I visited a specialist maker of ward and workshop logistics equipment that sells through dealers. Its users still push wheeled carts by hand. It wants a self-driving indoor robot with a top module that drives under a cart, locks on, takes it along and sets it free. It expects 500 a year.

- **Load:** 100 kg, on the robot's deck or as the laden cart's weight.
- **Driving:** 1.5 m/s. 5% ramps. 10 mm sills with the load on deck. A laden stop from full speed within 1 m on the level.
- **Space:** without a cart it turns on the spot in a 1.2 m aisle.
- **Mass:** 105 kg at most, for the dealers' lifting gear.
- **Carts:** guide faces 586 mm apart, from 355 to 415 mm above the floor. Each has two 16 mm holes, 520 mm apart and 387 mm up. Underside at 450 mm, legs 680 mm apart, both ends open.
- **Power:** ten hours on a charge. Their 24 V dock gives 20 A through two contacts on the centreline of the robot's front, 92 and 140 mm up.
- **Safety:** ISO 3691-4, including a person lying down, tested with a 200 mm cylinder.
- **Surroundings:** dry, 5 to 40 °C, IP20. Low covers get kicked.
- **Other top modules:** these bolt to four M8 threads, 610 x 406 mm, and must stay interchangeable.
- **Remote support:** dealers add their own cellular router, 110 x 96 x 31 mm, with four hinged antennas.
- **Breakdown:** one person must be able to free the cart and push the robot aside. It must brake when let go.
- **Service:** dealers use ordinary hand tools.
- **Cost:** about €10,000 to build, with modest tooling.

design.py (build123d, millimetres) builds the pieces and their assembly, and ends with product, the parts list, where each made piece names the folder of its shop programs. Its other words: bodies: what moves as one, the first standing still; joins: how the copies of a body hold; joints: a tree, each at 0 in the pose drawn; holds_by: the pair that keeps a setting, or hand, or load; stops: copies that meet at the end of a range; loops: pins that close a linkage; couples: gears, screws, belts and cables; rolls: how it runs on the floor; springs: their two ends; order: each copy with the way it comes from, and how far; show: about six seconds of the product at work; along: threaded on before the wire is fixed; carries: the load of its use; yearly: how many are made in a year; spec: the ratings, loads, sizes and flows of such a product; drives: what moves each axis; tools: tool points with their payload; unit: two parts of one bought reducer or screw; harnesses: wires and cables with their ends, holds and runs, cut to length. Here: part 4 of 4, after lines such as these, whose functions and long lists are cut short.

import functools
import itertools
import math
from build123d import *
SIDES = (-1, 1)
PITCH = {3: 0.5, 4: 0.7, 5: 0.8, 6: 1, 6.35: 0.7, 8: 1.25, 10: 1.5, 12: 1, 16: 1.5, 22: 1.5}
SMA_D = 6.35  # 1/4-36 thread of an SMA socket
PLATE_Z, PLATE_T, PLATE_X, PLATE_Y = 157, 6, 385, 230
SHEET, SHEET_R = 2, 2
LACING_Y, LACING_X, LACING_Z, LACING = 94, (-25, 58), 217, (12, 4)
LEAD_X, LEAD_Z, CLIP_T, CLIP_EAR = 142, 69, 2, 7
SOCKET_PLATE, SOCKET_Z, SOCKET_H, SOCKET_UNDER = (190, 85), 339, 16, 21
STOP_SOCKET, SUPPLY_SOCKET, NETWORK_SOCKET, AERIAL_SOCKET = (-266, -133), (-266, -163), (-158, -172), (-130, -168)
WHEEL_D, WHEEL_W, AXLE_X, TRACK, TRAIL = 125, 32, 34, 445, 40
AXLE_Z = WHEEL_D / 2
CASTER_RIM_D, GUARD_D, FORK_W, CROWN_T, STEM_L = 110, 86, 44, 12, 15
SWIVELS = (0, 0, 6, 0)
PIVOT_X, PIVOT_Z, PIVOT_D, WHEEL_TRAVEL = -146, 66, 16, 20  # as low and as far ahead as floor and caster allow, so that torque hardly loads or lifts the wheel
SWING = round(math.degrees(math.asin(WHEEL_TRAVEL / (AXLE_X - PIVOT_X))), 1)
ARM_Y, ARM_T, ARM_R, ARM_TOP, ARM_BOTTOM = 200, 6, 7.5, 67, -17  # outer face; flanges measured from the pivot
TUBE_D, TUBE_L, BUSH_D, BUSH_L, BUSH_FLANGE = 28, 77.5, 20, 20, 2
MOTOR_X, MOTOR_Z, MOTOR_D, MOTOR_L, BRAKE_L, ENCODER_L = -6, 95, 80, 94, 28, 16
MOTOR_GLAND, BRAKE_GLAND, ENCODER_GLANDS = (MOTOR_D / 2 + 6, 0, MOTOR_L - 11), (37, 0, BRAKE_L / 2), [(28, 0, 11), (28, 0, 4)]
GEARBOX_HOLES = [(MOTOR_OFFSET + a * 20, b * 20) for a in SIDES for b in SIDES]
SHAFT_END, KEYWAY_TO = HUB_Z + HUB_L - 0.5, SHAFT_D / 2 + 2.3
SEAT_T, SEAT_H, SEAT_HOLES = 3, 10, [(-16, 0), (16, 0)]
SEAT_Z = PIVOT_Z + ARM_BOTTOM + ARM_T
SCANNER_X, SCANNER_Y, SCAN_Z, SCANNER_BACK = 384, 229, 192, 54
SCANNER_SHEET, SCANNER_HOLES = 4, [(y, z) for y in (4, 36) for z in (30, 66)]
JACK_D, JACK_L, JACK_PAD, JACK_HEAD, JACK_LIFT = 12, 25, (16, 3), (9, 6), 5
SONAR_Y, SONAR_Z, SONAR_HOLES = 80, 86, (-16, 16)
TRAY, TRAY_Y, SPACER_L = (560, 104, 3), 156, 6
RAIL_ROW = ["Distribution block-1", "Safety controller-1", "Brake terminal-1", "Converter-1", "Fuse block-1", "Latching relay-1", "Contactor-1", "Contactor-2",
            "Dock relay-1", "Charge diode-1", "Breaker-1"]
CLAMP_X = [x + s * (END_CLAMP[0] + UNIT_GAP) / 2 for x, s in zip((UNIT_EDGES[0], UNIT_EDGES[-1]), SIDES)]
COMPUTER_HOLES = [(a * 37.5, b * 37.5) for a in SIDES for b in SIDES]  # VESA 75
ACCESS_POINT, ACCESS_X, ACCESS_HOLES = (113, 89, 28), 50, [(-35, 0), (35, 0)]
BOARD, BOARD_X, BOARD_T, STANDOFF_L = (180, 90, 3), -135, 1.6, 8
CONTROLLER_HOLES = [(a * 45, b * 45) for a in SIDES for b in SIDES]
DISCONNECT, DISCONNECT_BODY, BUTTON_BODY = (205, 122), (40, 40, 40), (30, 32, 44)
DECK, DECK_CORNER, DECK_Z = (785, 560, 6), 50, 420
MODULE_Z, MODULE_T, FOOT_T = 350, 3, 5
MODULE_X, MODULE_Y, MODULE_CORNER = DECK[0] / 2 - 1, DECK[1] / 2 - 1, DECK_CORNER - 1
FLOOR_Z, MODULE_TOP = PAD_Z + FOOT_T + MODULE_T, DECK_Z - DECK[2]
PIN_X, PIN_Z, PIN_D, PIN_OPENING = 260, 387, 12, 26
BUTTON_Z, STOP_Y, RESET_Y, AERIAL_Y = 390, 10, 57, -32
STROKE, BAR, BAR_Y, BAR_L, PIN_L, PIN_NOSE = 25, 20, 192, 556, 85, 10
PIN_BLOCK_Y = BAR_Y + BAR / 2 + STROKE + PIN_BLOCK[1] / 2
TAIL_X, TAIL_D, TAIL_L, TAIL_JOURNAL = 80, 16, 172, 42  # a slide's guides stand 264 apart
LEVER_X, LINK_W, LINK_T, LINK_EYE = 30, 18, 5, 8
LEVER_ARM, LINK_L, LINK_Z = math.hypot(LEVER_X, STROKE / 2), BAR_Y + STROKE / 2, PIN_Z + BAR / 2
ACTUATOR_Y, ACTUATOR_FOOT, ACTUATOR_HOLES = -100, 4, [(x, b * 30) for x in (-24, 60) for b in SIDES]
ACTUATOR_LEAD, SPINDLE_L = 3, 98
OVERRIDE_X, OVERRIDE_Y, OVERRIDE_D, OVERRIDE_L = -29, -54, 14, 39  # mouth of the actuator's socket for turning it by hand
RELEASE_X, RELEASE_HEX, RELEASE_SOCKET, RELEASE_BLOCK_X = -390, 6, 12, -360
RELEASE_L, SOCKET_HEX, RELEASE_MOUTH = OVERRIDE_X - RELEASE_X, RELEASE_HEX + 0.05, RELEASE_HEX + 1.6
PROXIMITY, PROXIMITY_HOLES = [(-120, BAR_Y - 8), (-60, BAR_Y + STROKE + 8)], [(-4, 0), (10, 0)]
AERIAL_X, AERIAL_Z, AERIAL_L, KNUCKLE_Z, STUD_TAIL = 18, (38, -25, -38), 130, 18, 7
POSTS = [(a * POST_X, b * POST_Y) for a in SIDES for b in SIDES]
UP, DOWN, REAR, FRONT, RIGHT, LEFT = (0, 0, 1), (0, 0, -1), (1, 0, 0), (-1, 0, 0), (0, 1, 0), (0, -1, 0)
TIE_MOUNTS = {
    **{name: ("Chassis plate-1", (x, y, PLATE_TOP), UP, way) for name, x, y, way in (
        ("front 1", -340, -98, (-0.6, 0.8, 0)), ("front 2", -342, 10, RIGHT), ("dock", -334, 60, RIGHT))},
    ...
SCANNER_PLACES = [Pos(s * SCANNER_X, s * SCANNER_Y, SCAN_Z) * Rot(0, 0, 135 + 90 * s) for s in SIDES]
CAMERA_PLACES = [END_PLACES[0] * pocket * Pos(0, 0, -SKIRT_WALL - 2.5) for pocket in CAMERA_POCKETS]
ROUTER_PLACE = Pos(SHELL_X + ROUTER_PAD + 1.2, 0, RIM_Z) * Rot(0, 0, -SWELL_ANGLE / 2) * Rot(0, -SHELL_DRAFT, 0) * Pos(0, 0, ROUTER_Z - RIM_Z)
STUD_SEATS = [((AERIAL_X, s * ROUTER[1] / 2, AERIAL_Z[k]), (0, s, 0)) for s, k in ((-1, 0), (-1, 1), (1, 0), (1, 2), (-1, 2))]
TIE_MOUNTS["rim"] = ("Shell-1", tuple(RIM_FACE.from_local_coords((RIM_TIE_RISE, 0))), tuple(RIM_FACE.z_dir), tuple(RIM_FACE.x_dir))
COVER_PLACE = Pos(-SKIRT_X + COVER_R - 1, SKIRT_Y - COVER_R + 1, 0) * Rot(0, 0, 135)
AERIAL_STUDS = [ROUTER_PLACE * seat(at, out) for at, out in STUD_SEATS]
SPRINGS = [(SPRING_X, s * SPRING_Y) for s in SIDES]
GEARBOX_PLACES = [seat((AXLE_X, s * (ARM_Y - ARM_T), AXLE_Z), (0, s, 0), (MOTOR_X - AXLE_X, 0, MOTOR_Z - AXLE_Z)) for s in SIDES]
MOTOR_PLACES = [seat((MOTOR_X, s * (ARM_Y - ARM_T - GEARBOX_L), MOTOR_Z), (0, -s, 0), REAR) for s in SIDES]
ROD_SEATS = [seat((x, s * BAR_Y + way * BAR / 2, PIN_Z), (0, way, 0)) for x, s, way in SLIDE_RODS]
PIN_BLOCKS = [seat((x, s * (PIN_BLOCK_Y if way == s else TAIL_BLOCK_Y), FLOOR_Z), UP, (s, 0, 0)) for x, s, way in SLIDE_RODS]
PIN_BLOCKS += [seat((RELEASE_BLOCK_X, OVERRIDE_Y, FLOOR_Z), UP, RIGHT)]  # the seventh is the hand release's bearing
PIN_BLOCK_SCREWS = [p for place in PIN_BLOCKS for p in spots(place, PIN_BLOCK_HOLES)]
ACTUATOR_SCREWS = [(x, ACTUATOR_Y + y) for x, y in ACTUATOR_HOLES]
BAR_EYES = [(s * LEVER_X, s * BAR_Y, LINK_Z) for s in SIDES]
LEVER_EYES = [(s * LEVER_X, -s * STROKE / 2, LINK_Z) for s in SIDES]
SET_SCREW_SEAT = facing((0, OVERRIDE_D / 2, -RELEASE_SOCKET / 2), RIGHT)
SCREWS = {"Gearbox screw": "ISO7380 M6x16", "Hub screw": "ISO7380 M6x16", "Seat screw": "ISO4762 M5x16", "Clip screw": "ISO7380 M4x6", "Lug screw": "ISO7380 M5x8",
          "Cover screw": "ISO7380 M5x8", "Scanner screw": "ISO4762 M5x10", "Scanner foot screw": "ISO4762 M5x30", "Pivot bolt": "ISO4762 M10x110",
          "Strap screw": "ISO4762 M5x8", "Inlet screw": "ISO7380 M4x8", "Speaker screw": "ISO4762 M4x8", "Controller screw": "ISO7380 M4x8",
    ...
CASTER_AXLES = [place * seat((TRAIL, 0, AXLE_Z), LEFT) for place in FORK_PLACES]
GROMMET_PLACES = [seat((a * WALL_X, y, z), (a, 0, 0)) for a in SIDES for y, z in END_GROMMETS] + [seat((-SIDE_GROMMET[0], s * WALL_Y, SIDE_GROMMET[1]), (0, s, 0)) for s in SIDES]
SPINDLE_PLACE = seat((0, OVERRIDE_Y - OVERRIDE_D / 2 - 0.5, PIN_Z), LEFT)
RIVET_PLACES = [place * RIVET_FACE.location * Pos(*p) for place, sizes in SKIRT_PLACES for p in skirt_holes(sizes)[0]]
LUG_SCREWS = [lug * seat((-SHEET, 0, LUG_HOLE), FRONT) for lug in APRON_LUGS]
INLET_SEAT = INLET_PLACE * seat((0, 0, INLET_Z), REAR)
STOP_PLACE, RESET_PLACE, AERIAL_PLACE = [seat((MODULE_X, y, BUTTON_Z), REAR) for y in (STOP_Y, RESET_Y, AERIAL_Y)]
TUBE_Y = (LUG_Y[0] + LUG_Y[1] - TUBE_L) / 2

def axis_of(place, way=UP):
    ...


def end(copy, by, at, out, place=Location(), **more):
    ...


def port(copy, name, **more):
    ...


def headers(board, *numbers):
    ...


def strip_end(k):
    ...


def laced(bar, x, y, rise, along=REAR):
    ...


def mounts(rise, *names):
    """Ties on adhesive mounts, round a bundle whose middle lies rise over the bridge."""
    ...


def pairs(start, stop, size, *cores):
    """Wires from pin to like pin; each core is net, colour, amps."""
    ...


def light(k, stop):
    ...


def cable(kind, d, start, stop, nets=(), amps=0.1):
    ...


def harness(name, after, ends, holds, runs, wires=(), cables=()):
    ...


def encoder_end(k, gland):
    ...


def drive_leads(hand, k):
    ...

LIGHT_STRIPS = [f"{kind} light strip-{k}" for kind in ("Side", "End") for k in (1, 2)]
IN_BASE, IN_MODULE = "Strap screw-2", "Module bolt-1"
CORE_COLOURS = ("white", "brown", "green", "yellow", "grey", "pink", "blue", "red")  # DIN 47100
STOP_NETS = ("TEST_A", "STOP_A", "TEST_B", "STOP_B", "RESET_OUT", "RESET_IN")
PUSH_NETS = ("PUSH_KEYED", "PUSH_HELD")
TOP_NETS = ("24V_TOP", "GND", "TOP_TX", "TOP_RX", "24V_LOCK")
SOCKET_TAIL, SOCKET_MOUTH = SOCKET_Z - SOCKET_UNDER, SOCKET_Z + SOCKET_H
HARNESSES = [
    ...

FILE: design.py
    harness("Wheel safety", IN_BASE,
            {name: place for k in (1, 2) for name, place in (
                (f"encoder {k}", encoder_end(k, 1)), (f"speed {k}", port("Safety controller-1", f"speed {k}")),
                (f"brake {k}", end(f"Brake-{k}", "lead", BRAKE_GLAND, REAR, MOTOR_PLACES[k - 1] * Pos(0, 0, MOTOR_L))), (f"outlet {k}", port("Brake terminal-1", f"brake {k}")))},
            {"w1": laced("Cross bar-2", LACING_X[1], 10, 6, RIGHT), "w2": laced("Cross bar-1", LACING_X[0], 70, 6, RIGHT)},
            [["encoder 1", 230, [115, -22, 160], "w1"], ["encoder 2", 245, [115, -8, 160], "w1"], ["brake 1", 225, [112, -34, 160], "w1"], ["brake 2", 225, [112, 4, 160], "w1"],
             ["w1", 115, "w2"], ["w2", 200, "speed 1"], ["w2", 180, "speed 2"], ["w2", 105, "outlet 1"], ["w2", 110, "outlet 2"]],
            [wire for k in (1, 2) for wire in pairs(f"brake {k}", f"outlet {k}", "AWG22 silicone", ("24V_BRAKE", "red", 0.25), ("GND", "black", 0.25))],
            [cable("6x0.08 screened robot cable", 4, f"encoder {k}", f"speed {k}", ("24V_SPEED", "GND", *[f"SPEED{k}_{line}" for line in ("AP", "AN", "BP", "BN")]), 0.03)
             for k in (1, 2)]),
    *drive_leads("Left", 1), *drive_leads("Right", 2),
    harness("Patch", IN_BASE, {"computer": port("Computer-1", "network"), "switch": port("Access point-1", "lan 4")}, {},
            [["computer", 175, [150, -45, 178], "switch"]], cables=[cable("Cat6", 4, "computer", "switch")]),
    harness("Controller USB", IN_BASE, {"computer": port("Computer-1", "usb 1"), "controller": port("Motor controller-1", "usb")}, {},
            [["computer", 145, "controller"]], cables=[cable("USB cable", 3.6, "computer", "controller")]),
    harness("Left light", IN_BASE, {**headers("Interface", 7), "strip": strip_end(0)}, {}, [["J7", 150, [-258, -200, 206], [-262, -216, 205], "strip"]], light(1, "strip")),
    harness("Top supply", IN_BASE, {**headers("Interface", 6), "socket": end("Panel socket-2", "M12 5", (*SUPPLY_SOCKET, SOCKET_TAIL), DOWN, exit=list(REAR))},
            mounts(2.9, "left beam 1"), [["J6", 170, "left beam 1", 100, "socket"]], cables=[cable("5x0.34 cable", 5.4, "J6", "socket", TOP_NETS, 1)]),
    harness("Base aerial", IN_BASE,
            {"radio": port("Access point-1", "aerial"), "socket": end("Aerial socket-1", "SMA", (*AERIAL_SOCKET, SOCKET_Z - SHEET - 10), DOWN, exit=list(REAR))},
            mounts(1.4, "left beam 2"), [["radio", 150, "left beam 2", 80, "socket"]], cables=[cable("coax", 2.5, "radio", "socket")]),
    harness("Module stop", IN_MODULE,
            {"plug": end("Panel socket-1", "M12 8", (*STOP_SOCKET, SOCKET_MOUTH), UP, exit=list(RIGHT)),
             **{name.lower(): end(f"{name} contacts-1", "ferrule", (0, 0, -MODULE_T - BUTTON_BODY[2]), DOWN, place, row=list(RIGHT), pitch=5)
                for name, place in (("Stop", STOP_PLACE), ("Reset", RESET_PLACE))}},
            mounts(3.5, *[f"stop {k}" for k in range(1, 7)]),
            [{"via": ["plug", 76, "stop 1", 96, "stop 2", 108, "stop 3", 116, "stop 4", 149, "stop 5", 147, "stop 6"], "cover": "braid"},
             ["stop 6", 131, "stop"], ["stop 6", 130, "reset"]],
            [*[[net, f"plug.{k}", pin, f"AWG22 {colour}", 0.5 if net in PUSH_NETS else 0.02] for k, (net, pin, colour) in enumerate(
                zip(STOP_NETS + PUSH_NETS, ("stop.1", "stop.2", "stop.3", "stop.4", "reset.1", "reset.2", "stop.5", "reset.4"), CORE_COLOURS), 1)],
             ["PUSH_CLEAR", "stop.6", "reset.3", "AWG22 black", 0.5]]),
    harness("Module supply", IN_MODULE, {"plug": end("Panel socket-2", "M12 5", (*SUPPLY_SOCKET, SOCKET_MOUTH), UP, exit=list(REAR)), **headers("Lock", 1)}, mounts(2.9, "supply"),
            [["plug", 150, "supply", 110, "J1"]], cables=[cable("5x0.34 cable", 5.4, "plug", "J1", TOP_NETS, 1)]),
    harness("Actuator", IN_MODULE, {"motor": end("Actuator-1", "lead", (-17, ACTUATOR_Y, FLOOR_Z + 10), FRONT), **headers("Lock", 2)}, mounts(2.2, "actuator"),
            [["motor", 122, "actuator", 110, "J2"]], cables=[cable("2x0.34 cable", 4, "motor", "J2", ("OUT1", "OUT2"), 0.9)]),
    harness("Lock switches", IN_MODULE, {**{f"switch {k}": end(f"Proximity switch-{k}", "lead", (x - 18, y, FLOOR_Z + 5), FRONT) for k, (x, y) in enumerate(PROXIMITY, 1)}, **headers("Lock", 3, 4)},
            mounts(3, "switches"), [["switch 1", 50, "switches", 105, "J3"], ["switch 2", 150, [-150, 216, 365], "switches", 115, "J4"]],
            cables=[cable("3x0.14 cable", 3, f"switch {k}", f"J{2 + k}", ("24V_TOP", net, "GND"), 0.02) for k, net in ((1, "FREE"), (2, "LOCKED"))]),
    harness("Module aerial", IN_MODULE, {"plug": end("Aerial socket-1", "SMA", (*AERIAL_SOCKET, SOCKET_Z - SHEET + 16), UP),
                                         "socket": end("Aerial socket-2", "SMA", (0, 0, -MODULE_T - 10), DOWN, AERIAL_PLACE)},
            mounts(1.4, *[f"aerial {k}" for k in range(1, 5)]), [["plug", 98, "aerial 1", 146, "aerial 2", 128, "aerial 3", 119, "aerial 4", 85, "socket"]],
            cables=[cable("coax", 2.5, "plug", "socket")]),
]


# ---------------------------------------------------------------- pieces, joins and order

def copies(name, first, last=None):
    """Copies 1 to first of a piece, or first to last."""
    return [f"{name}-{k}" for k in (range(first, last + 1) if last else range(1, first + 1))]


def share(name, count, k):
    """The k-th set of count copies."""
    return copies(name, (k - 1) * count + 1, k * count)


def made(material, finish, *names):
    return {name: {"folder": name.lower().replace(" ", "_"), "material": material, "finish": finish} for name in names}


def bought(what, finish, grams, *threads, **more):
    return {"bought": what, "finish": finish, "grams": grams, **({"threads": list(threads)} if threads else {}), **more}


def thread(d, start, way, length, male=False):
    return {"male": male, "d": d, "pitch": PITCH[d], "from": list(start), "to": list(Vector(start) + Vector(way) * length)}


def put(names, way=UP, travel=60):
    return {"put": [names] if isinstance(names, str) else names, "from": list(way), "travel": travel}


def lead_in(names, *path):
    return {"put": [names] if isinstance(names, str) else names, "path": [list(move) for move in path]}


def group(name, first, *steps):
    return {"group": name, "steps": [{"put": [first] if isinstance(first, str) else first}, *steps]}


BLACK, WHITE, LIT = "black paint", "#e9e7e0 plastic", "#1ff58c plastic"  # the band is frosted; its strips light it green while the robot is ready
CASTER = "swivel castor 125 x 32, M10 stem, 100 kg"
GEARMOTOR = "brushless gear motor 24 V 250 W 3500 rpm, 15:1, offset output on two 6002-2RS, with 0.6 N m spring brake, twin encoder and strain-relief glands"
SCANNER = "safety laser scanner S300, 270 degrees, 24 V 8 W"

ACTUATOR = "linear actuator 24 V 20 W, 300 N, 30 mm stroke, self-locking lead screw of 3 mm lead, with a manual override on its gearbox"
STOP = "emergency stop button 22 mm, 40 mm mushroom, latching"
RESET = "push button 22 mm, blue"
CELLULAR = "cellular router 9-36 V 10 W with five SMA sockets"
AERIAL = "hinged SMA antenna"
HANDS = (("left", "Left arm-1", -1, 1), ("right", "Right arm-1", 1, 2))
CORNERS = ("front left", "front right", "rear left", "rear right")
END_CLAMPS, CLINCH_NUTS = copies("End clamp", len(CLAMP_X)), copies("Clinch nut", len(PIN_BLOCK_SCREWS + ACTUATOR_SCREWS))
SKIRTS = [("Side skirt-1", "Side diffuser-1", (1, 4), LEFT), ("Side skirt-2", "Side diffuser-2", (5, 8), RIGHT),
          ("Front skirt-1", "End diffuser-1", (9, 10), FRONT), ("Rear skirt-1", "End diffuser-2", (11, 12), REAR)]
MOUNTS = list(zip(copies("Tie mount", len(TIE_MOUNTS)), TIE_MOUNTS.values()))
GROMMET_WALLS = ["End wall-1"] * 3 + ["End wall-2"] * 3 + copies("Side wall", 2)

PIECES = {
    **made("mild steel S235", BLACK, "Chassis plate", "Bay", "Well wall", "Pivot lug", "Apron lug", "Post", "Mounting pad", "Side wall", "End wall", "Button plate",
           "Lacing bar", "Cross bar", "Lead bar", "Side beam", "End beam", "Socket plate", "Left arm", "Right arm", "Pivot tube", "Scanner bracket", "Sensor bracket",
           "Inlet bracket", "Battery strap", "Module floor", "Module foot", "Module front wall", "Module rear wall"),
    **made("mild steel S235", "zinc steel", "Link", "Lever"),
    **made("aluminium 5052-H32", "aluminium", "Computer tray", "Power tray", "Skirt bracket"),
    **made("aluminium 5052-H32", "#8c877e anodised", "Hatch"),
    **made("aluminium 6061-T6", "aluminium", "Spring seat", "Droop stop", "Deck", "Load pillar", "Deck pillar", "Apron stay", "Lever post", "Pin block", "Slide bar"),
    **made("aluminium 6061-T6", "#26272a anodised", "Wheel hub"),
    **made("stainless steel 303", "stainless steel", "Lock pin", "Tail rod", "Pivot sleeve", "Release shaft", "Release socket"),
    **made("phosphor bronze", "bronze", "Pin bush", "Pivot collar"),
    **made("spring steel", "blackened steel", "Spring"),
    **made("copper", "nickel", "Dock contact"),
    **made("acetal (POM)", "black plastic", "Contact block"),
    **made("ABS", WHITE, "Shell", "Side skirt", "Front skirt", "Rear skirt"),
    **made("acrylic", LIT, "Side diffuser", "End diffuser"),
    **made("ABS", "black plastic", "Corner cover"),
    **made("HDPE", "black plastic", "Guide rail"),
    **made("TPU", "#39414d plastic", "Drive tread"),
    **made("rubber EPDM", "black rubber", "Battery mat"),
    **made("FR4", "green plastic", "Interface board", "Lock board"),
    **{name: {"bought": size} for name, size in SCREWS.items()},
    "Set screw": {"bought": "ISO4026 M4x4"},
    "Levelling nut": {"bought": "ISO4035 M12x1"},
    "Contact stud": {"bought": "STUD M4x10"},
    "Contact nut": {"bought": "ISO10511 M4"},
    "Rail nut": {"bought": "ISO4032 M4"},
    "Rail standoff": {"bought": "STANDOFF M4x12"},
    "Tray nut": {"bought": "ISO7040 M5"},
    "Clinch nut": {"bought": "CLINCH M5"},
    "Guide screw": bought("shoulder screw 4 x 6, M3", "blackened steel", 2, thread(3, (0, 0, 0), DOWN, 4, True), material="alloy steel 42CrMo4"),
    "Skirt screw": bought("shoulder screw 7 x 3, M5", "blackened steel", 3.8, thread(5, (0, 0, 0), DOWN, 5.5, True), material="alloy steel 42CrMo4"),
    "Apron screw": bought("shoulder screw 7 x 4, M5", "blackened steel", 4.1, thread(5, (0, 0, 0), DOWN, 5.5, True), material="alloy steel 42CrMo4"),
    "Skirt rivet": bought("countersunk blind rivet 3.2 x 10, white head", "aluminium", 0.3, material="aluminium 5052-H32", set=True),
    "Levelling screw": bought("hollow levelling screw M12 x 1 x 25 with hardened ball-seat pad", "zinc steel", 16,
                              thread(JACK_D, (0, 0, JACK_PAD[1]), UP, JACK_L - JACK_HEAD[1] - JACK_PAD[1], True), material="alloy steel 42CrMo4"),
    "Motor lead clip": bought("rubber-lined P-clip DIN 3016, 8 x 12", "zinc steel", 6),
    "Encoder lead clip": bought("rubber-lined P-clip DIN 3016, 4 x 12", "zinc steel", 4),
    "Dowel": bought("grooved pin ISO 8745 4 x 12", "steel", 1.2, material="free-cutting steel 11SMnPb30"),
    "Pin washer": bought("washer ISO 7094 M5", "zinc steel", 3.6, material="mild steel S235"),
    "Weld nut": bought("bright nut DIN 934 M10", "steel", 10, thread(10, (0, 0, 0), UP, 8), material="mild steel S235"),
    "Caster head": bought(CASTER, "zinc steel", 150, thread(10, (0, 0, 0), UP, STEM_L, True)),
    "Caster fork": bought(CASTER, "#8d8f88 paint", 380),
    "Caster wheel": bought(CASTER, "#85888a plastic", 220),
    "Caster tyre": bought(CASTER, "#55565a plastic", 110),
    "Thread guard": bought(CASTER, "#47484a plastic", 15),
    "Pivot bush": bought("flanged sintered bronze bush 16 x 20 x 20", "bronze", 20, material="sintered bronze"),
    "Buffer": bought("hollow rubber buffer 30 x 12 x 15, 80 Shore A", "black rubber", 11, material="rubber NR"),
    "Gearbox": bought(GEARMOTOR, "aluminium", 1000, *[thread(6, (x, y, 0), DOWN, 14) for x, y in GEARBOX_HOLES]),
    "Output shaft": bought(GEARMOTOR, "steel", 170, thread(6, (0, 0, SHAFT_END), DOWN, 17)),
    "Bearing inner ring": bought(GEARMOTOR, "steel", 10),
    "Bearing outer ring": bought(GEARMOTOR, "steel", 20),
    "Lip seal": bought(GEARMOTOR, "black rubber", 5, material="rubber NBR"),
    "Motor": bought(GEARMOTOR, BLACK, 1900),
    "Brake": bought(GEARMOTOR, "zinc steel", 420),
    "Encoder": bought(GEARMOTOR, "black plastic", 50),
    "Key": bought("parallel key DIN 6885 A 5x5x18", "steel", 3, material="steel C45"),
    "Hub washer": bought("washer ISO 7094 M6", "zinc steel", 5, material="mild steel S235"),
    "Scanner": bought(SCANNER, "yellow paint", 1050, *[thread(5, (SCANNER_BACK, y, z), FRONT, 9) for y, z in SCANNER_HOLES]),
    "Scanner hood": bought(SCANNER, "black plastic", 150),
    "Camera": bought("depth camera D435, USB 5 V 3.5 W", "#26272a anodised", 72, *[thread(3, (0, y, -25), UP, 4) for y in (-22.5, 22.5)]),
    "Camera plug": bought("right-angle USB-C plug", "black plastic", 4),
    "Sonar": bought("ultrasonic sensor 40 kHz, 5 V", "black plastic", 35, *[thread(4, (0, 0, z), FRONT, 10) for z in SONAR_HOLES]),
    "Side light strip": bought("addressable RGB LED edge strip 3 mm, 5 V 1.5 W, with socket", "white plastic", 6),
    "End light strip": bought("addressable RGB LED edge strip 3 mm, 5 V 0.75 W, with socket", "white plastic", 3),
    "Battery": bought("lithium NMC battery 24 V 55 Ah with BMS protection, thermistor, 70 A fuse, RS-485 charge gauge and handle", "#2b4a8a plastic", 8000),
    "Motor controller": bought("two-channel brushless motor controller 24 V 2 x 30 A with safe torque off, and a logic supply that precharges its bus", BLACK, 650,
                               *[thread(4, (x, y, 0), UP, 7) for x, y in CONTROLLER_HOLES]),
    "Computer": bought("compact low-power computer 12-24 V 15 W with three RS-422/485 ports, VESA 75", "dark grey paint", 750, *[thread(4, (x, y, 0), UP, 7) for x, y in COMPUTER_HOLES]),
    "Access point": bought("wireless access point with four-port switch, 24 V 4 W", "white plastic", 220, *[thread(4, (x, y, 0), UP, 7) for x, y in ACCESS_HOLES]),
    "DIN rail": bought("top-hat rail EN 60715 35 x 7.5 x 520", "zinc steel", 182, material="galvanised steel DX51D"),
    "Safety controller": bought("programmable safety controller 24 V 5 W with two encoder inputs, two safe relay outputs of 3 A and Ethernet gateway, rail clip", "yellow plastic", 680),
    "Contactor": bought("two-pole safety contactor 63 A DC, 24 V 1.7 W economy coil, mirror contact, rail clip", "grey plastic", 750),
    "Converter": bought("DC/DC converter 18-36 V to 24 V 200 W with surge protection, rail clip", "aluminium", 650),
    "Distribution block": bought("distribution block 6 x 16 mm2 80 A, rail clip", "grey plastic", 140),
    "Brake terminal": bought("brake terminal module with two sockets, 39 V suppressor and half-voltage economiser, rail clip", "grey plastic", 35),
    "Fuse block": bought("fuse terminals with 2 A, 3 A and 15 A blade fuses, rail clip", "grey plastic", 80),
    "Latching relay": bought("latching relay 80 A with 24 V set and reset coils, rail clip", "light grey plastic", 260),
    "Dock relay": bought("relay 40 A DC, 1 NO, 24 V coil, rail clip", "light grey plastic", 90),
    "Charge diode": bought("dual ideal-diode module 100 V 40 A, rail clip", "aluminium", 220),
    "Breaker": bought("DC circuit breaker 40 A, rail clip", "white plastic", 180),
    "End clamp": bought("snap-on end clamp 5.2 wide for a 35 mm rail", "grey plastic", 5),
    "Speaker": bought("loudspeaker 8 ohm 3 W", "black plastic", 130),
    "Disconnect knob": bought("rotary operator 22 mm for a disconnect switch", "red plastic", 30, thread(22, (0, 0, 0), DOWN, 15, True)),
    "Disconnect switch": bought("battery disconnect switch 48 V 80 A", "black plastic", 110, thread(22, (0, 0, 0), DOWN, 15)),
    "Power button": bought("push button 16 mm, 2 NO, 24 V 2 A, with socket", "stainless steel", 18, thread(16, (0, 0, 0), DOWN, 20, True)),
    "Brake release": bought("key switch 16 mm, 1 changeover, 1 NO, 1 NC, 24 V 2 A, with socket", "yellow paint", 30, thread(16, (0, 0, 0), DOWN, 20, True)),
    "Charge inlet": bought("charging inlet 60 V 20 A with two pilot pins and spade tabs, 22 mm", "black plastic", 30, thread(22, (0, 0, 0), DOWN, 20, True)),
    "Inlet nut": bought("panel nut M22 x 1.5", "nickel", 7, thread(22, (0, 0, 0), UP, 4)),
    "Panel socket": bought("M12 bulkhead coupler, 2 A", "black plastic", 28, thread(16, (0, 0, 0), DOWN, 11, True)),  # one 8-pole, one 5-pole, one D-coded
    "Panel nut": bought("panel nut M16 x 1.5", "nickel", 3, thread(16, (0, 0, 0), UP, 3)),
    "Aerial socket": bought("SMA bulkhead coupler", "brass", 6, thread(SMA_D, (0, 0, 0), UP, 16, True)),
    "Aerial nut": bought("SMA panel nut", "brass", 1, thread(SMA_D, (0, 0, 0), UP, 2.5)),
    "Grommet": bought("rubber grommet for a 25 mm hole", "black rubber", 2, material="rubber EPDM"),
    "Standoff": bought("hexagon standoff M3 x 8, male-female", "brass", 2, thread(3, (0, 0, 0), DOWN, 5, True), thread(3, (0, 0, STANDOFF_L), DOWN, 6)),
    "Tray stud": bought("hexagon standoff M5 x 6, male-male", "zinc steel", 5, thread(5, (0, 0, 0), DOWN, PLATE_T, True), thread(5, (0, 0, SPACER_L), UP, 11, True)),
    "Shell cushion": bought("self-adhesive foam tape 12 x 8, 130 long", "black foam", 1.5, material="foam"),
    "Strap pad": bought("self-adhesive foam pad 50 x 24 x 8, firm", "black foam", 2, material="foam"),
    "Router tape": bought("double-sided foam mounting pad 25 x 25 x 4.5", "black foam", 1, material="foam"),
    "Tie mount": bought("self-adhesive cable tie mount 20 x 20", "white plastic", 1, material="ABS"),
    "Actuator": bought(ACTUATOR, "dark grey plastic", 555),
    "Actuator rod": bought(ACTUATOR, "stainless steel", 80, thread(6, (0, 0, 0), DOWN, 14)),
    "Actuator spindle": bought(ACTUATOR, "steel", 65),
    "Actuator override": bought(ACTUATOR, "steel", 40, thread(4, SET_SCREW_SEAT.origin, LEFT, (OVERRIDE_D - RELEASE_HEX) / 2)),
    "Proximity switch": bought("inductive proximity switch 24 V, 4 mm on all metals, NPN", "orange plastic", 20),
    "Stop base": bought(STOP, "#f0d018 plastic", 25, thread(22, (0, 0, 0), DOWN, 16, True)),
    "Stop mushroom": bought(STOP, "#e0303c plastic", 15),
    "Stop contacts": bought("contact block with collar, 3 NC, 24 V 3 A", "black plastic", 35, thread(22, (0, 0, 0), DOWN, 15)),
    "Reset bezel": bought(RESET, "chrome", 30, thread(22, (0, 0, 0), DOWN, 16, True)),
    "Reset cap": bought(RESET, "#1668d0 plastic", 3),
    "Reset contacts": bought("contact block with collar, 2 NO, 24 V 3 A", "black plastic", 28, thread(22, (0, 0, 0), DOWN, 15)),
    "Well nut": bought("rubber well nut M4", "black rubber", 2, thread(4, (0, 0, 0), DOWN, 14), material="rubber EPDM"),
    "Cellular router": bought(CELLULAR, BLACK, 420, *[thread(SMA_D, at, -Vector(out), STUD_TAIL + 1) for at, out in STUD_SEATS]),
    "Aerial stud": bought(CELLULAR, "brass", 3, thread(SMA_D, (0, 0, 2.5), UP, 6.5, True), thread(SMA_D, (0, 0, 0), DOWN, STUD_TAIL, True)),
    "GPS socket": bought(CELLULAR, "brass", 3, thread(SMA_D, (0, 0, 0), DOWN, STUD_TAIL, True)),
    "Aerial knuckle": bought(AERIAL, "black plastic", 8, thread(SMA_D, (0, 0, 0), UP, 7)),
    "Paddle aerial": bought(AERIAL, "black plastic", 14),
    "Tapered aerial": bought(AERIAL, "#2c2d30 plastic", 14),
}

JOINS = [
    # The frame, the arms and the module's tray are MIG welded, thin sheet in stitches, and coated afterward.
    *[[name, "Chassis plate-1", "weld"] for name in [*copies("Bay", 2), *copies("Well wall", 4), *copies("Pivot lug", 4), *copies("Weld nut", 4),
                                                     *copies("Post", 4), *copies("End wall", 2), *copies("Side wall", 2), "Button plate-1"]],
    # Each pair of lugs is welded with a gauge bolted between them, 0.3 longer than the pivot's sleeve.
    *[[f"Weld nut-{4 + k}", f"Pivot lug-{k}", "weld"] for k in (1, 2)],
    *[[f"Well wall-{k}", f"Bay-{(k + 1) // 2}", "weld"] for k in range(1, 5)],
    *[[name, f"Post-{k}", "weld"] for k in range(1, 5) for name in (f"Mounting pad-{k}", f"End beam-{(k + 1) // 2}", f"Side beam-{2 - k % 2}",
                                                                    f"End wall-{(k + 1) // 2}", f"Side wall-{2 - k % 2}")],
    *[[bar, name, "weld"] for bar in copies("Lacing bar", 2) for name in copies("End wall", 2) + copies("Cross bar", 2)],
    ["Lead bar-1", "Bay-2", "weld"], ["Socket plate-1", "End beam-1", "weld"], ["Socket plate-1", "Side beam-1", "weld"], ["Button plate-1", "Post-3", "weld"],
    *[[name, "Module floor-1", "weld"] for name in [*copies("Module foot", 4), "Module front wall-1", "Module rear wall-1"]],
    ["Module front wall-1", "Module rear wall-1", "weld"],
    *[join for _, arm, _, k in HANDS for join in ([f"Pivot tube-{k}", arm, "weld"], [f"Drive tread-{k}", f"Wheel hub-{k}", "overmould"],
                                                  *[[bush, f"Pivot tube-{k}", "press"] for bush in share("Pivot bush", 2, k)])],
    *[[f"Pin bush-{k}", f"Pin block-{k}", "press"] for k in range(1, 8)],
    *[[dowel, f"Pin block-{k}", "press"] for k in range(1, 8) for dowel in share("Dowel", 2, k)],
    ["Release socket-1", "Release shaft-1", "glue"],  # retaining compound; the hexagon carries the torque
    *[[f"Buffer-{k}", f"Droop stop-{2 - k % 2}", "press"] for k in range(1, 5)],
    *[[nut, "Module floor-1", "press"] for nut in CLINCH_NUTS], ["Rail standoff-1", "Chassis plate-1", "press"],
    *[[f"Contact stud-{k}", f"Dock contact-{k}", "press"] for k in (1, 2)],
    *[[rivet, name, "stake"] for panel, _, (first, last), _ in SKIRTS for k in range(first, last + 1)
      for rivet in share("Skirt rivet", 2, k) for name in (f"Skirt bracket-{k}", panel)],
    *[[band, panel, "glue"] for panel, band, *_ in SKIRTS],
    *[[strip, band, "glue"] for strip, (_, band, *_) in zip(LIGHT_STRIPS, SKIRTS)],
    # The shell lies on the foam, and the module's feet press it down there
    *[join for k, name in enumerate(copies("Side beam", 2) + copies("End beam", 2), 1) for tape in share("Shell cushion", 2, k)
      for join in ([tape, name, "glue"], ["Shell-1", tape, "rests"])],
    *[[name, host, "glue"] for name, (host, *_) in MOUNTS],
    ["Battery mat-1", "Bay-1", "glue"], *[[pad, "Battery strap-1", "glue"] for pad in copies("Strap pad", 2)],
    ["Battery-1", "Battery mat-1", "rests"],  # pressed down by the strap, and boxed in by the chassis plate with 1 mm of play
    *[[tape, name, "glue"] for tape in copies("Router tape", 2) for name in ("Cellular router-1", "Shell-1")],
    *[[f"Camera plug-{k}", f"Camera-{k}", "press"] for k in (1, 2)],  # plugged in, and held by the socket's springs
    *[[name, "DIN rail-1", "snap"] for name in RAIL_ROW + END_CLAMPS],
    *[[name, wall, "snap"] for name, wall in zip(copies("Grommet", 8), GROMMET_WALLS)],
    *[[name, "Shell-1", "snap"] for name in copies("Well nut", 2)],  # the screw draws the rubber into a bulge behind the wall
]


def gearmotor_case(k):
    return [f"{name}-{k}" for name in ("Gearbox", "Motor", "Brake", "Encoder", "Lip seal")] + share("Bearing outer ring", 2, k)


def gearmotor_output(k):
    return [f"Output shaft-{k}", *share("Bearing inner ring", 2, k)]


def drive_unit_steps(hand, arm, s, k):
    """The frame lies upside down, with an M8 fitting rod screwed in through the spring's seat. Spring and arm go over the rod, and a nut draws them down.

    The rod comes out once the pivot bolt and the droop stop are in."""
    out, inward = (0, s, 0), (0, -s, 0)
    return [group(f"{hand} wheel", f"Wheel hub-{k}", put(f"Drive tread-{k}", out)),
            group(f"{hand} drive", arm, put(f"Pivot tube-{k}", inward), put(f"Pivot bush-{2 * k - 1}", inward), put(f"Pivot bush-{2 * k}", out), put(f"Pivot sleeve-{k}", out),
                  put(f"Spring seat-{k}"), put(share("Seat screw", 2, k)), put(gearmotor_case(k) + gearmotor_output(k), inward, 100), put(share("Gearbox screw", 4, k), out),
                  put(f"Key-{k}", axis_of(GEARBOX_PLACES[k - 1], REAR), 10), put(f"@{hand} wheel", out), put(f"Hub washer-{k}", out), put(f"Hub screw-{k}", out)),
            put(f"Spring-{k}", DOWN, 120), put(f"@{hand} drive", DOWN, 150), put(f"Pivot bolt-{k}", out, 130),
            group(f"{hand} stop", f"Droop stop-{k}", put(f"Buffer-{2 + k}")), put(f"Buffer-{k}", out, 90), put(f"@{hand} stop", DOWN, 120), put(f"Droop screw-{k}", DOWN, 130)]


def guide_steps(*numbers):
    return [step for k in numbers for step in (put(f"@guide {k}"), put(share("Pin block screw", 2, k)))]


def rod_steps(k, rod):
    way = Vector(axis_of(ROD_SEATS[k - 1]))
    return [put(rod, way, 120), put(f"Pin washer-{k}", -way, 20), put(f"Pin screw-{k}", -way, 20)]


ORDER = [
    # frame
    *[group(f"{hand} lug", f"Pivot lug-{k}", put(f"Weld nut-{4 + k}", (0, -s, 0))) for hand, _, s, k in HANDS],
    {"put": ["Chassis plate-1"]}, put("Rail standoff-1", DOWN), put(copies("Weld nut", 4)), put("@left lug", DOWN), put("@right lug", DOWN), put(copies("Pivot lug", 3, 4), DOWN),
    put(copies("Bay", 2), DOWN), put(copies("Well wall", 4), DOWN, 120), lead_in("Lead bar-1", (-LEAD_X, 0, 0), (0, 0, -60)),
    put(copies("Post", 4)), put(copies("Mounting pad", 4)), put([*copies("End wall", 2), *copies("Side wall", 2), "Button plate-1"], UP, 200),
    put(copies("Lacing bar", 2)), put(copies("Cross bar", 2)), put(copies("Side beam", 2) + copies("End beam", 2)), put("Socket plate-1"),
    *[put(f"Grommet-{k + 1}", axis_of(place), 20) for k, place in enumerate(GROMMET_PLACES)],
    *[put(name, up, 20) for name, (host, _, up, _) in MOUNTS if host not in ("Module floor-1", "Shell-1")],
    # drives
    put(copies("Spring seat", 3, 4), DOWN, 40), put(copies("Seat screw", 5, 8), DOWN),
    *[step for hand in HANDS for step in drive_unit_steps(*hand)],
    put(copies("Apron lug", 8), DOWN), *[put(f"Lug screw-{k}", axis_of(place), 25) for k, place in enumerate(LUG_SCREWS[:4], 1)],
    *[lead_in(f"Lug screw-{k}", Vector(axis_of(place)) * 120, (0, 0, 320)) for k, place in enumerate(LUG_SCREWS[4:], 5)],
    # sensors
    put(copies("Sonar", 2), FRONT), *[lead_in(share("Sonar screw", 2, k), (20, 0, 0), (100, -s * SONAR_Y, 0), (0, 0, 320)) for _, _, s, k in HANDS],
    *[group(f"contact {k}", f"Dock contact-{k}", put(f"Contact stud-{k}", (0, -s, 0), 15)) for _, _, s, k in HANDS],
    group("dock", "Contact block-1", *[step for _, _, s, k in HANDS for step in (put(f"@contact {k}", FRONT), put([*share("Contact screw", 2, k), f"Contact nut-{k}"], (0, s, 0)))]),
    group("cameras", "Sensor bracket-1", *[step for k, place in enumerate(CAMERA_PLACES, 1)
                                           for step in (put(f"Camera-{k}", axis_of(place), 30), put(share("Camera screw", 2, k), axis_of(place, DOWN), 30))]),
    put("@cameras", FRONT), put("@dock", FRONT), put(copies("Block screw", 2), REAR, 25), put("Apron stay-1", REAR), lead_in("Block screw-3", (-100, 0, 0), (0, 0, 320)),
    *[step for k, place in enumerate(SCANNER_PLACES, 1) for step in (
        group(f"scanner {k}", f"Scanner bracket-{k}", put([f"Scanner-{k}", f"Scanner hood-{k}"], axis_of(place, FRONT)), put(share("Scanner screw", 4, k), axis_of(place, REAR)),
              put(share("Levelling screw", 3, k), DOWN, 30), put(share("Levelling nut", 3, k), UP, 20)),
        lead_in(f"@scanner {k}", (0, 0, 6), Vector(axis_of(place, FRONT)) * 100), put(share("Scanner foot screw", 3, k), UP, 40))],
    # electrics
    put("Motor controller-1", UP, 320), put(copies("Controller screw", 4), DOWN, 20),
    put("Disconnect knob-1", RIGHT), put("Disconnect switch-1", LEFT, 30),
    put("Speaker-1", UP, 15), put(copies("Speaker screw", 2), UP, 20),
    put("Inlet bracket-1"), put(copies("Inlet screw", 2)), put("Charge inlet-1", axis_of(INLET_SEAT)), lead_in("Inlet nut-1", Vector(axis_of(INLET_SEAT)) * -20, (0, 0, 200)),
    group("computer tray", "Computer tray-1", put(["Computer-1", "Access point-1", *copies("Standoff", 6)]), put(copies("Unit screw", 6), DOWN),
          put("Interface board-1"), put(copies("Board screw", 6))),
    group("power tray", "Power tray-1", put("DIN rail-1"), put(["Rail screw-1", "Rail screw-3"]), put(copies("Rail nut", 2), DOWN),
          *[put(unit) for unit in RAIL_ROW if unit != "Fuse block-1"], put(END_CLAMPS, UP, 90)),
    put(copies("Tray stud", 8), UP, 200),
    lead_in("@computer tray", (0, 0, 60), (0, TRAY_Y, 0), (0, 0, 150)), lead_in("@power tray", (0, 0, 60), (0, -TRAY_Y, 0), (0, 0, 150)),
    put(copies("Tray nut", 8), UP, 200), put("Rail screw-2", UP, 200), lead_in("Fuse block-1", (0, 0, 60), (0, -TRAY_Y, 0), (0, 0, 150)),
    put(["Power button-1", "Brake release-1"], LEFT), put(copies("Panel nut", 4, 5), RIGHT, 30),
    put("Aerial socket-1", DOWN, 30), put("Aerial nut-1"), *[step for k in (1, 2, 3) for step in (put(f"Panel socket-{k}"), put(f"Panel nut-{k}", DOWN, 25))],
    put("Battery mat-1", UP, 320), put("Battery-1", UP, 320),
    group("strap", "Battery strap-1", put(copies("Strap pad", 2), DOWN)), lead_in("@strap", (0, 0, 70), (40, 0, 0), (0, 0, 150)),
    *[put(f"Camera plug-{k}", axis_of(place, RIGHT), 20) for k, place in enumerate(CAMERA_PLACES, 1)],
    put(copies("Strap screw", 2), UP, 200),
    put(copies("Motor lead clip", 2) + copies("Encoder lead clip", 2), UP, 300), put(copies("Clip screw", 4), UP, 300),
    # casters, while a spanner can swing
    *[put([f"Caster {part}-{k}" for part in ("head", "fork", "wheel", "tyre")] + share("Thread guard", 2, k), DOWN, 130) for k in range(1, 5)],
    # skirts and shell
    *[step for k, ((panel, band, (first, last), out), strip) in enumerate(zip(SKIRTS, LIGHT_STRIPS), 1) for step in (
        group(panel.lower(), panel, put(copies("Skirt bracket", first, last), -Vector(out)),
              put(copies("Skirt rivet", 2 * first - 1, 2 * last), axis_of(RIVET_PLACES[2 * first - 1]), 20), put(band), put(strip, -Vector(out))),
        put("@" + panel.lower(), out, 90), put(copies("Skirt screw", first, last) + share("Apron screw", 2, k), DOWN, 170))],
    put("Corner cover-1", axis_of(COVER_PLACE, REAR), 90), put("Cover screw-1", DOWN, 20),
    group("shell", "Shell-1", *[put(name, up, 20) for name, (host, _, up, _) in MOUNTS if host == "Shell-1"]),
    put(copies("Shell cushion", 8)), put("@shell", UP, 160),
    # top module
    *[group(f"guide {k}", f"Pin block-{k}", put(f"Pin bush-{k}", axis_of(place, RIGHT)), put(share("Dowel", 2, k), DOWN)) for k, place in enumerate(PIN_BLOCKS, 1)],
    group("left slide", "Slide bar-1", *rod_steps(3, "Tail rod-1"), put(["Actuator-1", "Actuator rod-1", "Actuator spindle-1", "Actuator override-1"], RIGHT), put("Rod screw-1", LEFT)),
    group("right slide", "Slide bar-2", *rod_steps(6, "Tail rod-2")),
    group("hand release", "Release shaft-1", put("Release socket-1", FRONT)),
    group("module", "Module floor-1", put(CLINCH_NUTS, DOWN), put(copies("Module foot", 4), DOWN), put("Module front wall-1"), put("Module rear wall-1", UP, 80),
          put("Lever post-1"), put("Floor screw-1", DOWN),
          put(copies("Deck pillar", 4)), put(copies("Pillar screw", 4), DOWN),
          put(copies("Proximity switch", 2) + copies("Standoff", 7, 10) + [name for name, (host, *_) in MOUNTS if host == "Module floor-1"]), put(copies("Switch screw", 4)),
          put("Lock board-1"), put(copies("Board screw", 7, 10)),
          *guide_steps(3, 6), *[lead_in(f"@{hand} slide", (0, s * (TAIL_JOURNAL + 3), 0), (0, 0, 100)) for hand, _, s, _ in HANDS], put(copies("Actuator screw", 4)),
          *guide_steps(1, 2, 4, 5), *[step for k, pin in zip((1, 2, 4, 5), copies("Lock pin", 4)) for step in rod_steps(k, pin)],
          *guide_steps(7), put("@hand release", FRONT, RELEASE_L + 30), put("Set screw-1"),
          put("Lever-1"), put(copies("Link", 2)), put(copies("Pivot collar", 5)), put(copies("Collar screw", 3) + copies("Lever screw", 2)),
          put("Aerial socket-2", FRONT, 25), put("Aerial nut-2", REAR),
          put(["Stop base-1", "Stop mushroom-1"], REAR), put(["Reset bezel-1", "Reset cap-1"], REAR), put(["Stop contacts-1", "Reset contacts-1"], FRONT, 25),
          *[step for _, _, s, k in HANDS for step in (put(f"Guide rail-{k}", (0, s, 0)), put(share("Guide screw", 6, k), (0, s, 0)))]),
    put("@module"), put(copies("Load pillar", 4)), put(copies("Module bolt", 4), UP, 90),
    put("Deck-1"), put(copies("Deck screw", 4)), put("Hatch-1"), put(copies("Hatch screw", 6)),
    # added router
    *[put(copies(name, 2), axis_of(ROUTER_PLACE, REAR)) for name in ("Well nut", "Router tape")],
    put(["Cellular router-1", "GPS socket-1", *copies("Aerial stud", 4)], axis_of(ROUTER_PLACE, REAR)),
    put(copies("Router screw", 2), axis_of(ROUTER_PLACE, REAR)),
    *[put([f"Aerial knuckle-{k + 1}", blade], axis_of(AERIAL_STUDS[k]), 15) for k, blade in enumerate(copies("Paddle aerial", 2) + copies("Tapered aerial", 2))],
]


def hinge(name, on, moves, at, axis, **more):
    return {"name": name, "type": "hinge", "on": on, "moves": moves, "at": list(at), "axis": list(axis), **more}


product = {
    "name": "Autonomous mobile robot with cart module",
    "yearly": 500,
    "pieces": PIECES,
    "bodies": {
        "frame": ["Chassis plate-1"],
        **{f"{hand} arm": [arm, f"Pivot tube-{k}", *share("Pivot bush", 2, k), f"Spring seat-{k}", *share("Seat screw", 2, k), *gearmotor_case(k), *share("Gearbox screw", 4, k)]
           for hand, arm, _, k in HANDS},
        **{f"{hand} wheel": gearmotor_output(k) + [f"{name}-{k}" for name in ("Key", "Wheel hub", "Drive tread", "Hub washer", "Hub screw")] for hand, _, _, k in HANDS},
        **{f"{corner} fork": [f"Caster fork-{k}", *share("Thread guard", 2, k)] for k, corner in enumerate(CORNERS, 1)},
        **{f"{corner} wheel": [f"Caster wheel-{k}", f"Caster tyre-{k}"] for k, corner in enumerate(CORNERS, 1)},
        **{f"{hand} slide": [f"Slide bar-{k}", *share("Lock pin", 2, k), f"Tail rod-{k}", *share("Pin washer", 3, k), *share("Pin screw", 3, k), f"Pivot collar-{k}", f"Collar screw-{k}"]
           + (["Actuator rod-1", "Rod screw-1"] if s < 0 else []) for hand, _, s, k in HANDS},
        **{f"{hand} link": [f"Link-{k}"] for hand, _, _, k in HANDS},
        "lever": ["Lever-1", *copies("Pivot collar", 4, 5), *copies("Lever screw", 2)],
        "spindle": ["Actuator spindle-1"],
        "release shaft": ["Actuator override-1", "Set screw-1", "Release shaft-1", "Release socket-1"],
        "stop knob": ["Stop mushroom-1"],
    },
    "joins": JOINS,
    "joints": [
        *[hinge(f"{hand} suspension", "frame", f"{hand} arm", (PIVOT_X, s * (TUBE_Y + TUBE_L / 2), PIVOT_Z), LEFT, range=[-SWING, SWING]) for hand, _, s, _ in HANDS],
        *[hinge(f"{hand} drive", f"{hand} arm", f"{hand} wheel", (AXLE_X, s * (ARM_Y - ARM_T), AXLE_Z), LEFT) for hand, _, s, _ in HANDS],
        *[hinge(f"{corner} swivel", "frame", f"{corner} fork", (*post, PLATE_Z - CROWN_T - 6), UP) for corner, post in zip(CORNERS, POSTS)],
        *[hinge(f"{corner} caster", f"{corner} fork", f"{corner} wheel", axle.position, axis_of(axle)) for corner, axle in zip(CORNERS, CASTER_AXLES)],
        *[{"name": f"{hand} lock", "type": "slide", "on": "frame", "moves": f"{hand} slide", "at": [PIN_X, s * PIN_BLOCK_Y, PIN_Z], "axis": [0, s, 0], "range": [0, STROKE]}
          for hand, _, s, _ in HANDS],
        hinge("lever", "frame", "lever", (0, 0, LINK_Z - LINK_T / 2), UP),
        *[hinge(f"{hand} link", "lever", f"{hand} link", LEVER_EYES[k - 1], UP) for hand, _, _, k in HANDS],
        hinge("spindle", "frame", "spindle", (SPINDLE_PLACE * Pos(0, 0, 6)).position, RIGHT),
        hinge("hand release", "frame", "release shaft", (0, OVERRIDE_Y, PIN_Z), REAR),
        {"name": "stop button", "type": "slide", "on": "frame", "moves": "stop knob", "at": [MODULE_X + 16, STOP_Y, BUTTON_Z], "axis": list(FRONT), "range": [0, 4],
         "holds_by": ["Stop mushroom-1", "Stop base-1"]},
    ],
    "stops": [
        *[{"joint": f"{hand} suspension", "at": way * SWING, "between": [arm, buffer]} for hand, arm, _, k in HANDS for way, buffer in zip(SIDES, (f"Buffer-{2 + k}", f"Buffer-{k}"))],
        *[{"joint": f"{hand} lock", "at": 0, "between": [f"Tail rod-{k}", f"Pin bush-{3 * k}"]} for hand, _, _, k in HANDS],
        *[{"joint": f"{hand} lock", "at": STROKE, "between": [f"Slide bar-{k}", f"Pin block-{3 * k - 1}"]} for hand, _, _, k in HANDS],
    ],
    "loops": [{"between": [f"{hand} link", f"{hand} slide"], "at": list(BAR_EYES[k - 1]), "axis": list(UP)} for hand, _, _, k in HANDS],
    "couples": [{"follows": "spindle", "drive": "left lock", "ratio": 360 / ACTUATOR_LEAD, "between": ["Actuator spindle-1", "Actuator rod-1"], "unit": True},
                {"follows": "hand release", "drive": "spindle", "ratio": 1, "between": ["Actuator override-1", "Actuator spindle-1"], "unit": True}],
    "springs": [{"copy": f"Spring-{k}", "from": ["frame", [*SPRINGS[k - 1], PLATE_Z - SEAT_T]], "to": [f"{hand} arm", [*SPRINGS[k - 1], SEAT_Z + SEAT_T]]} for hand, _, _, k in HANDS],
    # 0.68 N m at 3500 rpm through 15:1 at 90% gives 9 N m and 233 rpm, or 1.5 m/s; the controller allows twice the current for peaks.
    # It ramps at 1 m/s2, which takes 7 N m a wheel when laden and keeps the empty robot on its casters; the peak is for a wheel stalled on a sill.
    # A brake gives 9 N m at its wheel, and 10 with the gears' friction. A wheel carries 319 N, and 294 or 269 N in a hollow of 10 or 20 mm; braking takes 0.37 of its force off that.
    # At a friction of 0.6 the tread then brakes with 9.8, 9 or 8.3 N m, and drives forward with 15.3 N m. The rigid casters take a sill of over 12 mm, laden, only with a run-up.
    "drives": [*[{"joint": f"{hand} drive", "by": [f"Gearbox-{k}", f"Output shaft-{k}"], "rated": 9, "peak": 18, "speed": 1400, "brake": True} for hand, _, _, k in HANDS],
               {"joint": "left lock", "by": ["Actuator-1", "Actuator rod-1"], "rated": 300, "peak": 400, "speed": 23, "brake": True}],
    "rolls": {"along": list(FRONT), "wheels": [*[[f"{hand} drive", f"Drive tread-{k}"] for hand, _, _, k in HANDS],
                                               *[[f"{corner} caster", f"Caster tyre-{k}"] for k, corner in enumerate(CORNERS, 1)]]},
    "tools": [{"on": "Deck-1", "at": [0, 0, DECK_Z], "payload_kg": 100}],
    "carries": [{"on": ["Deck-1"], "newtons": 1000}],
    "harnesses": HARNESSES,
    "order": ORDER,
    "show": [{"light": True, "seconds": 0.3}, {"move": {"roll": 600}, "seconds": 1.6}, {"move": {"left lock": STROKE}, "seconds": 1.1},
             {"move": {"roll": 400, **{f"{corner} swivel": 180 - turn for corner, turn in zip(CORNERS, SWIVELS)}}, "seconds": 1},
             {"move": {"roll": 0}, "seconds": 1.1}, {"move": {"left lock": 0}, "seconds": 1.1}],
    # 65 kg for the base; the 27 kg of module and router are an estimate.
    "spec": {"grams": 92000, "size": [None, 580, DECK_Z], "volts": 24, "ip": 20, "run_hours": 10,
             "mates": [[pad, "M8"] for pad in copies("Mounting pad", 4)],
             "work": [{"drive": "left lock", "by": "motor", "out": "right lock", "travel": STROKE, "newtons": 100, "rated": 300}],
             "loads": [{"on": "Lock pin-1", "newtons": 580, "way": list(REAR), "at": [-PIN_X, -MODULE_Y, PIN_Z]}]},  # both drives' peak pull on one pin
}
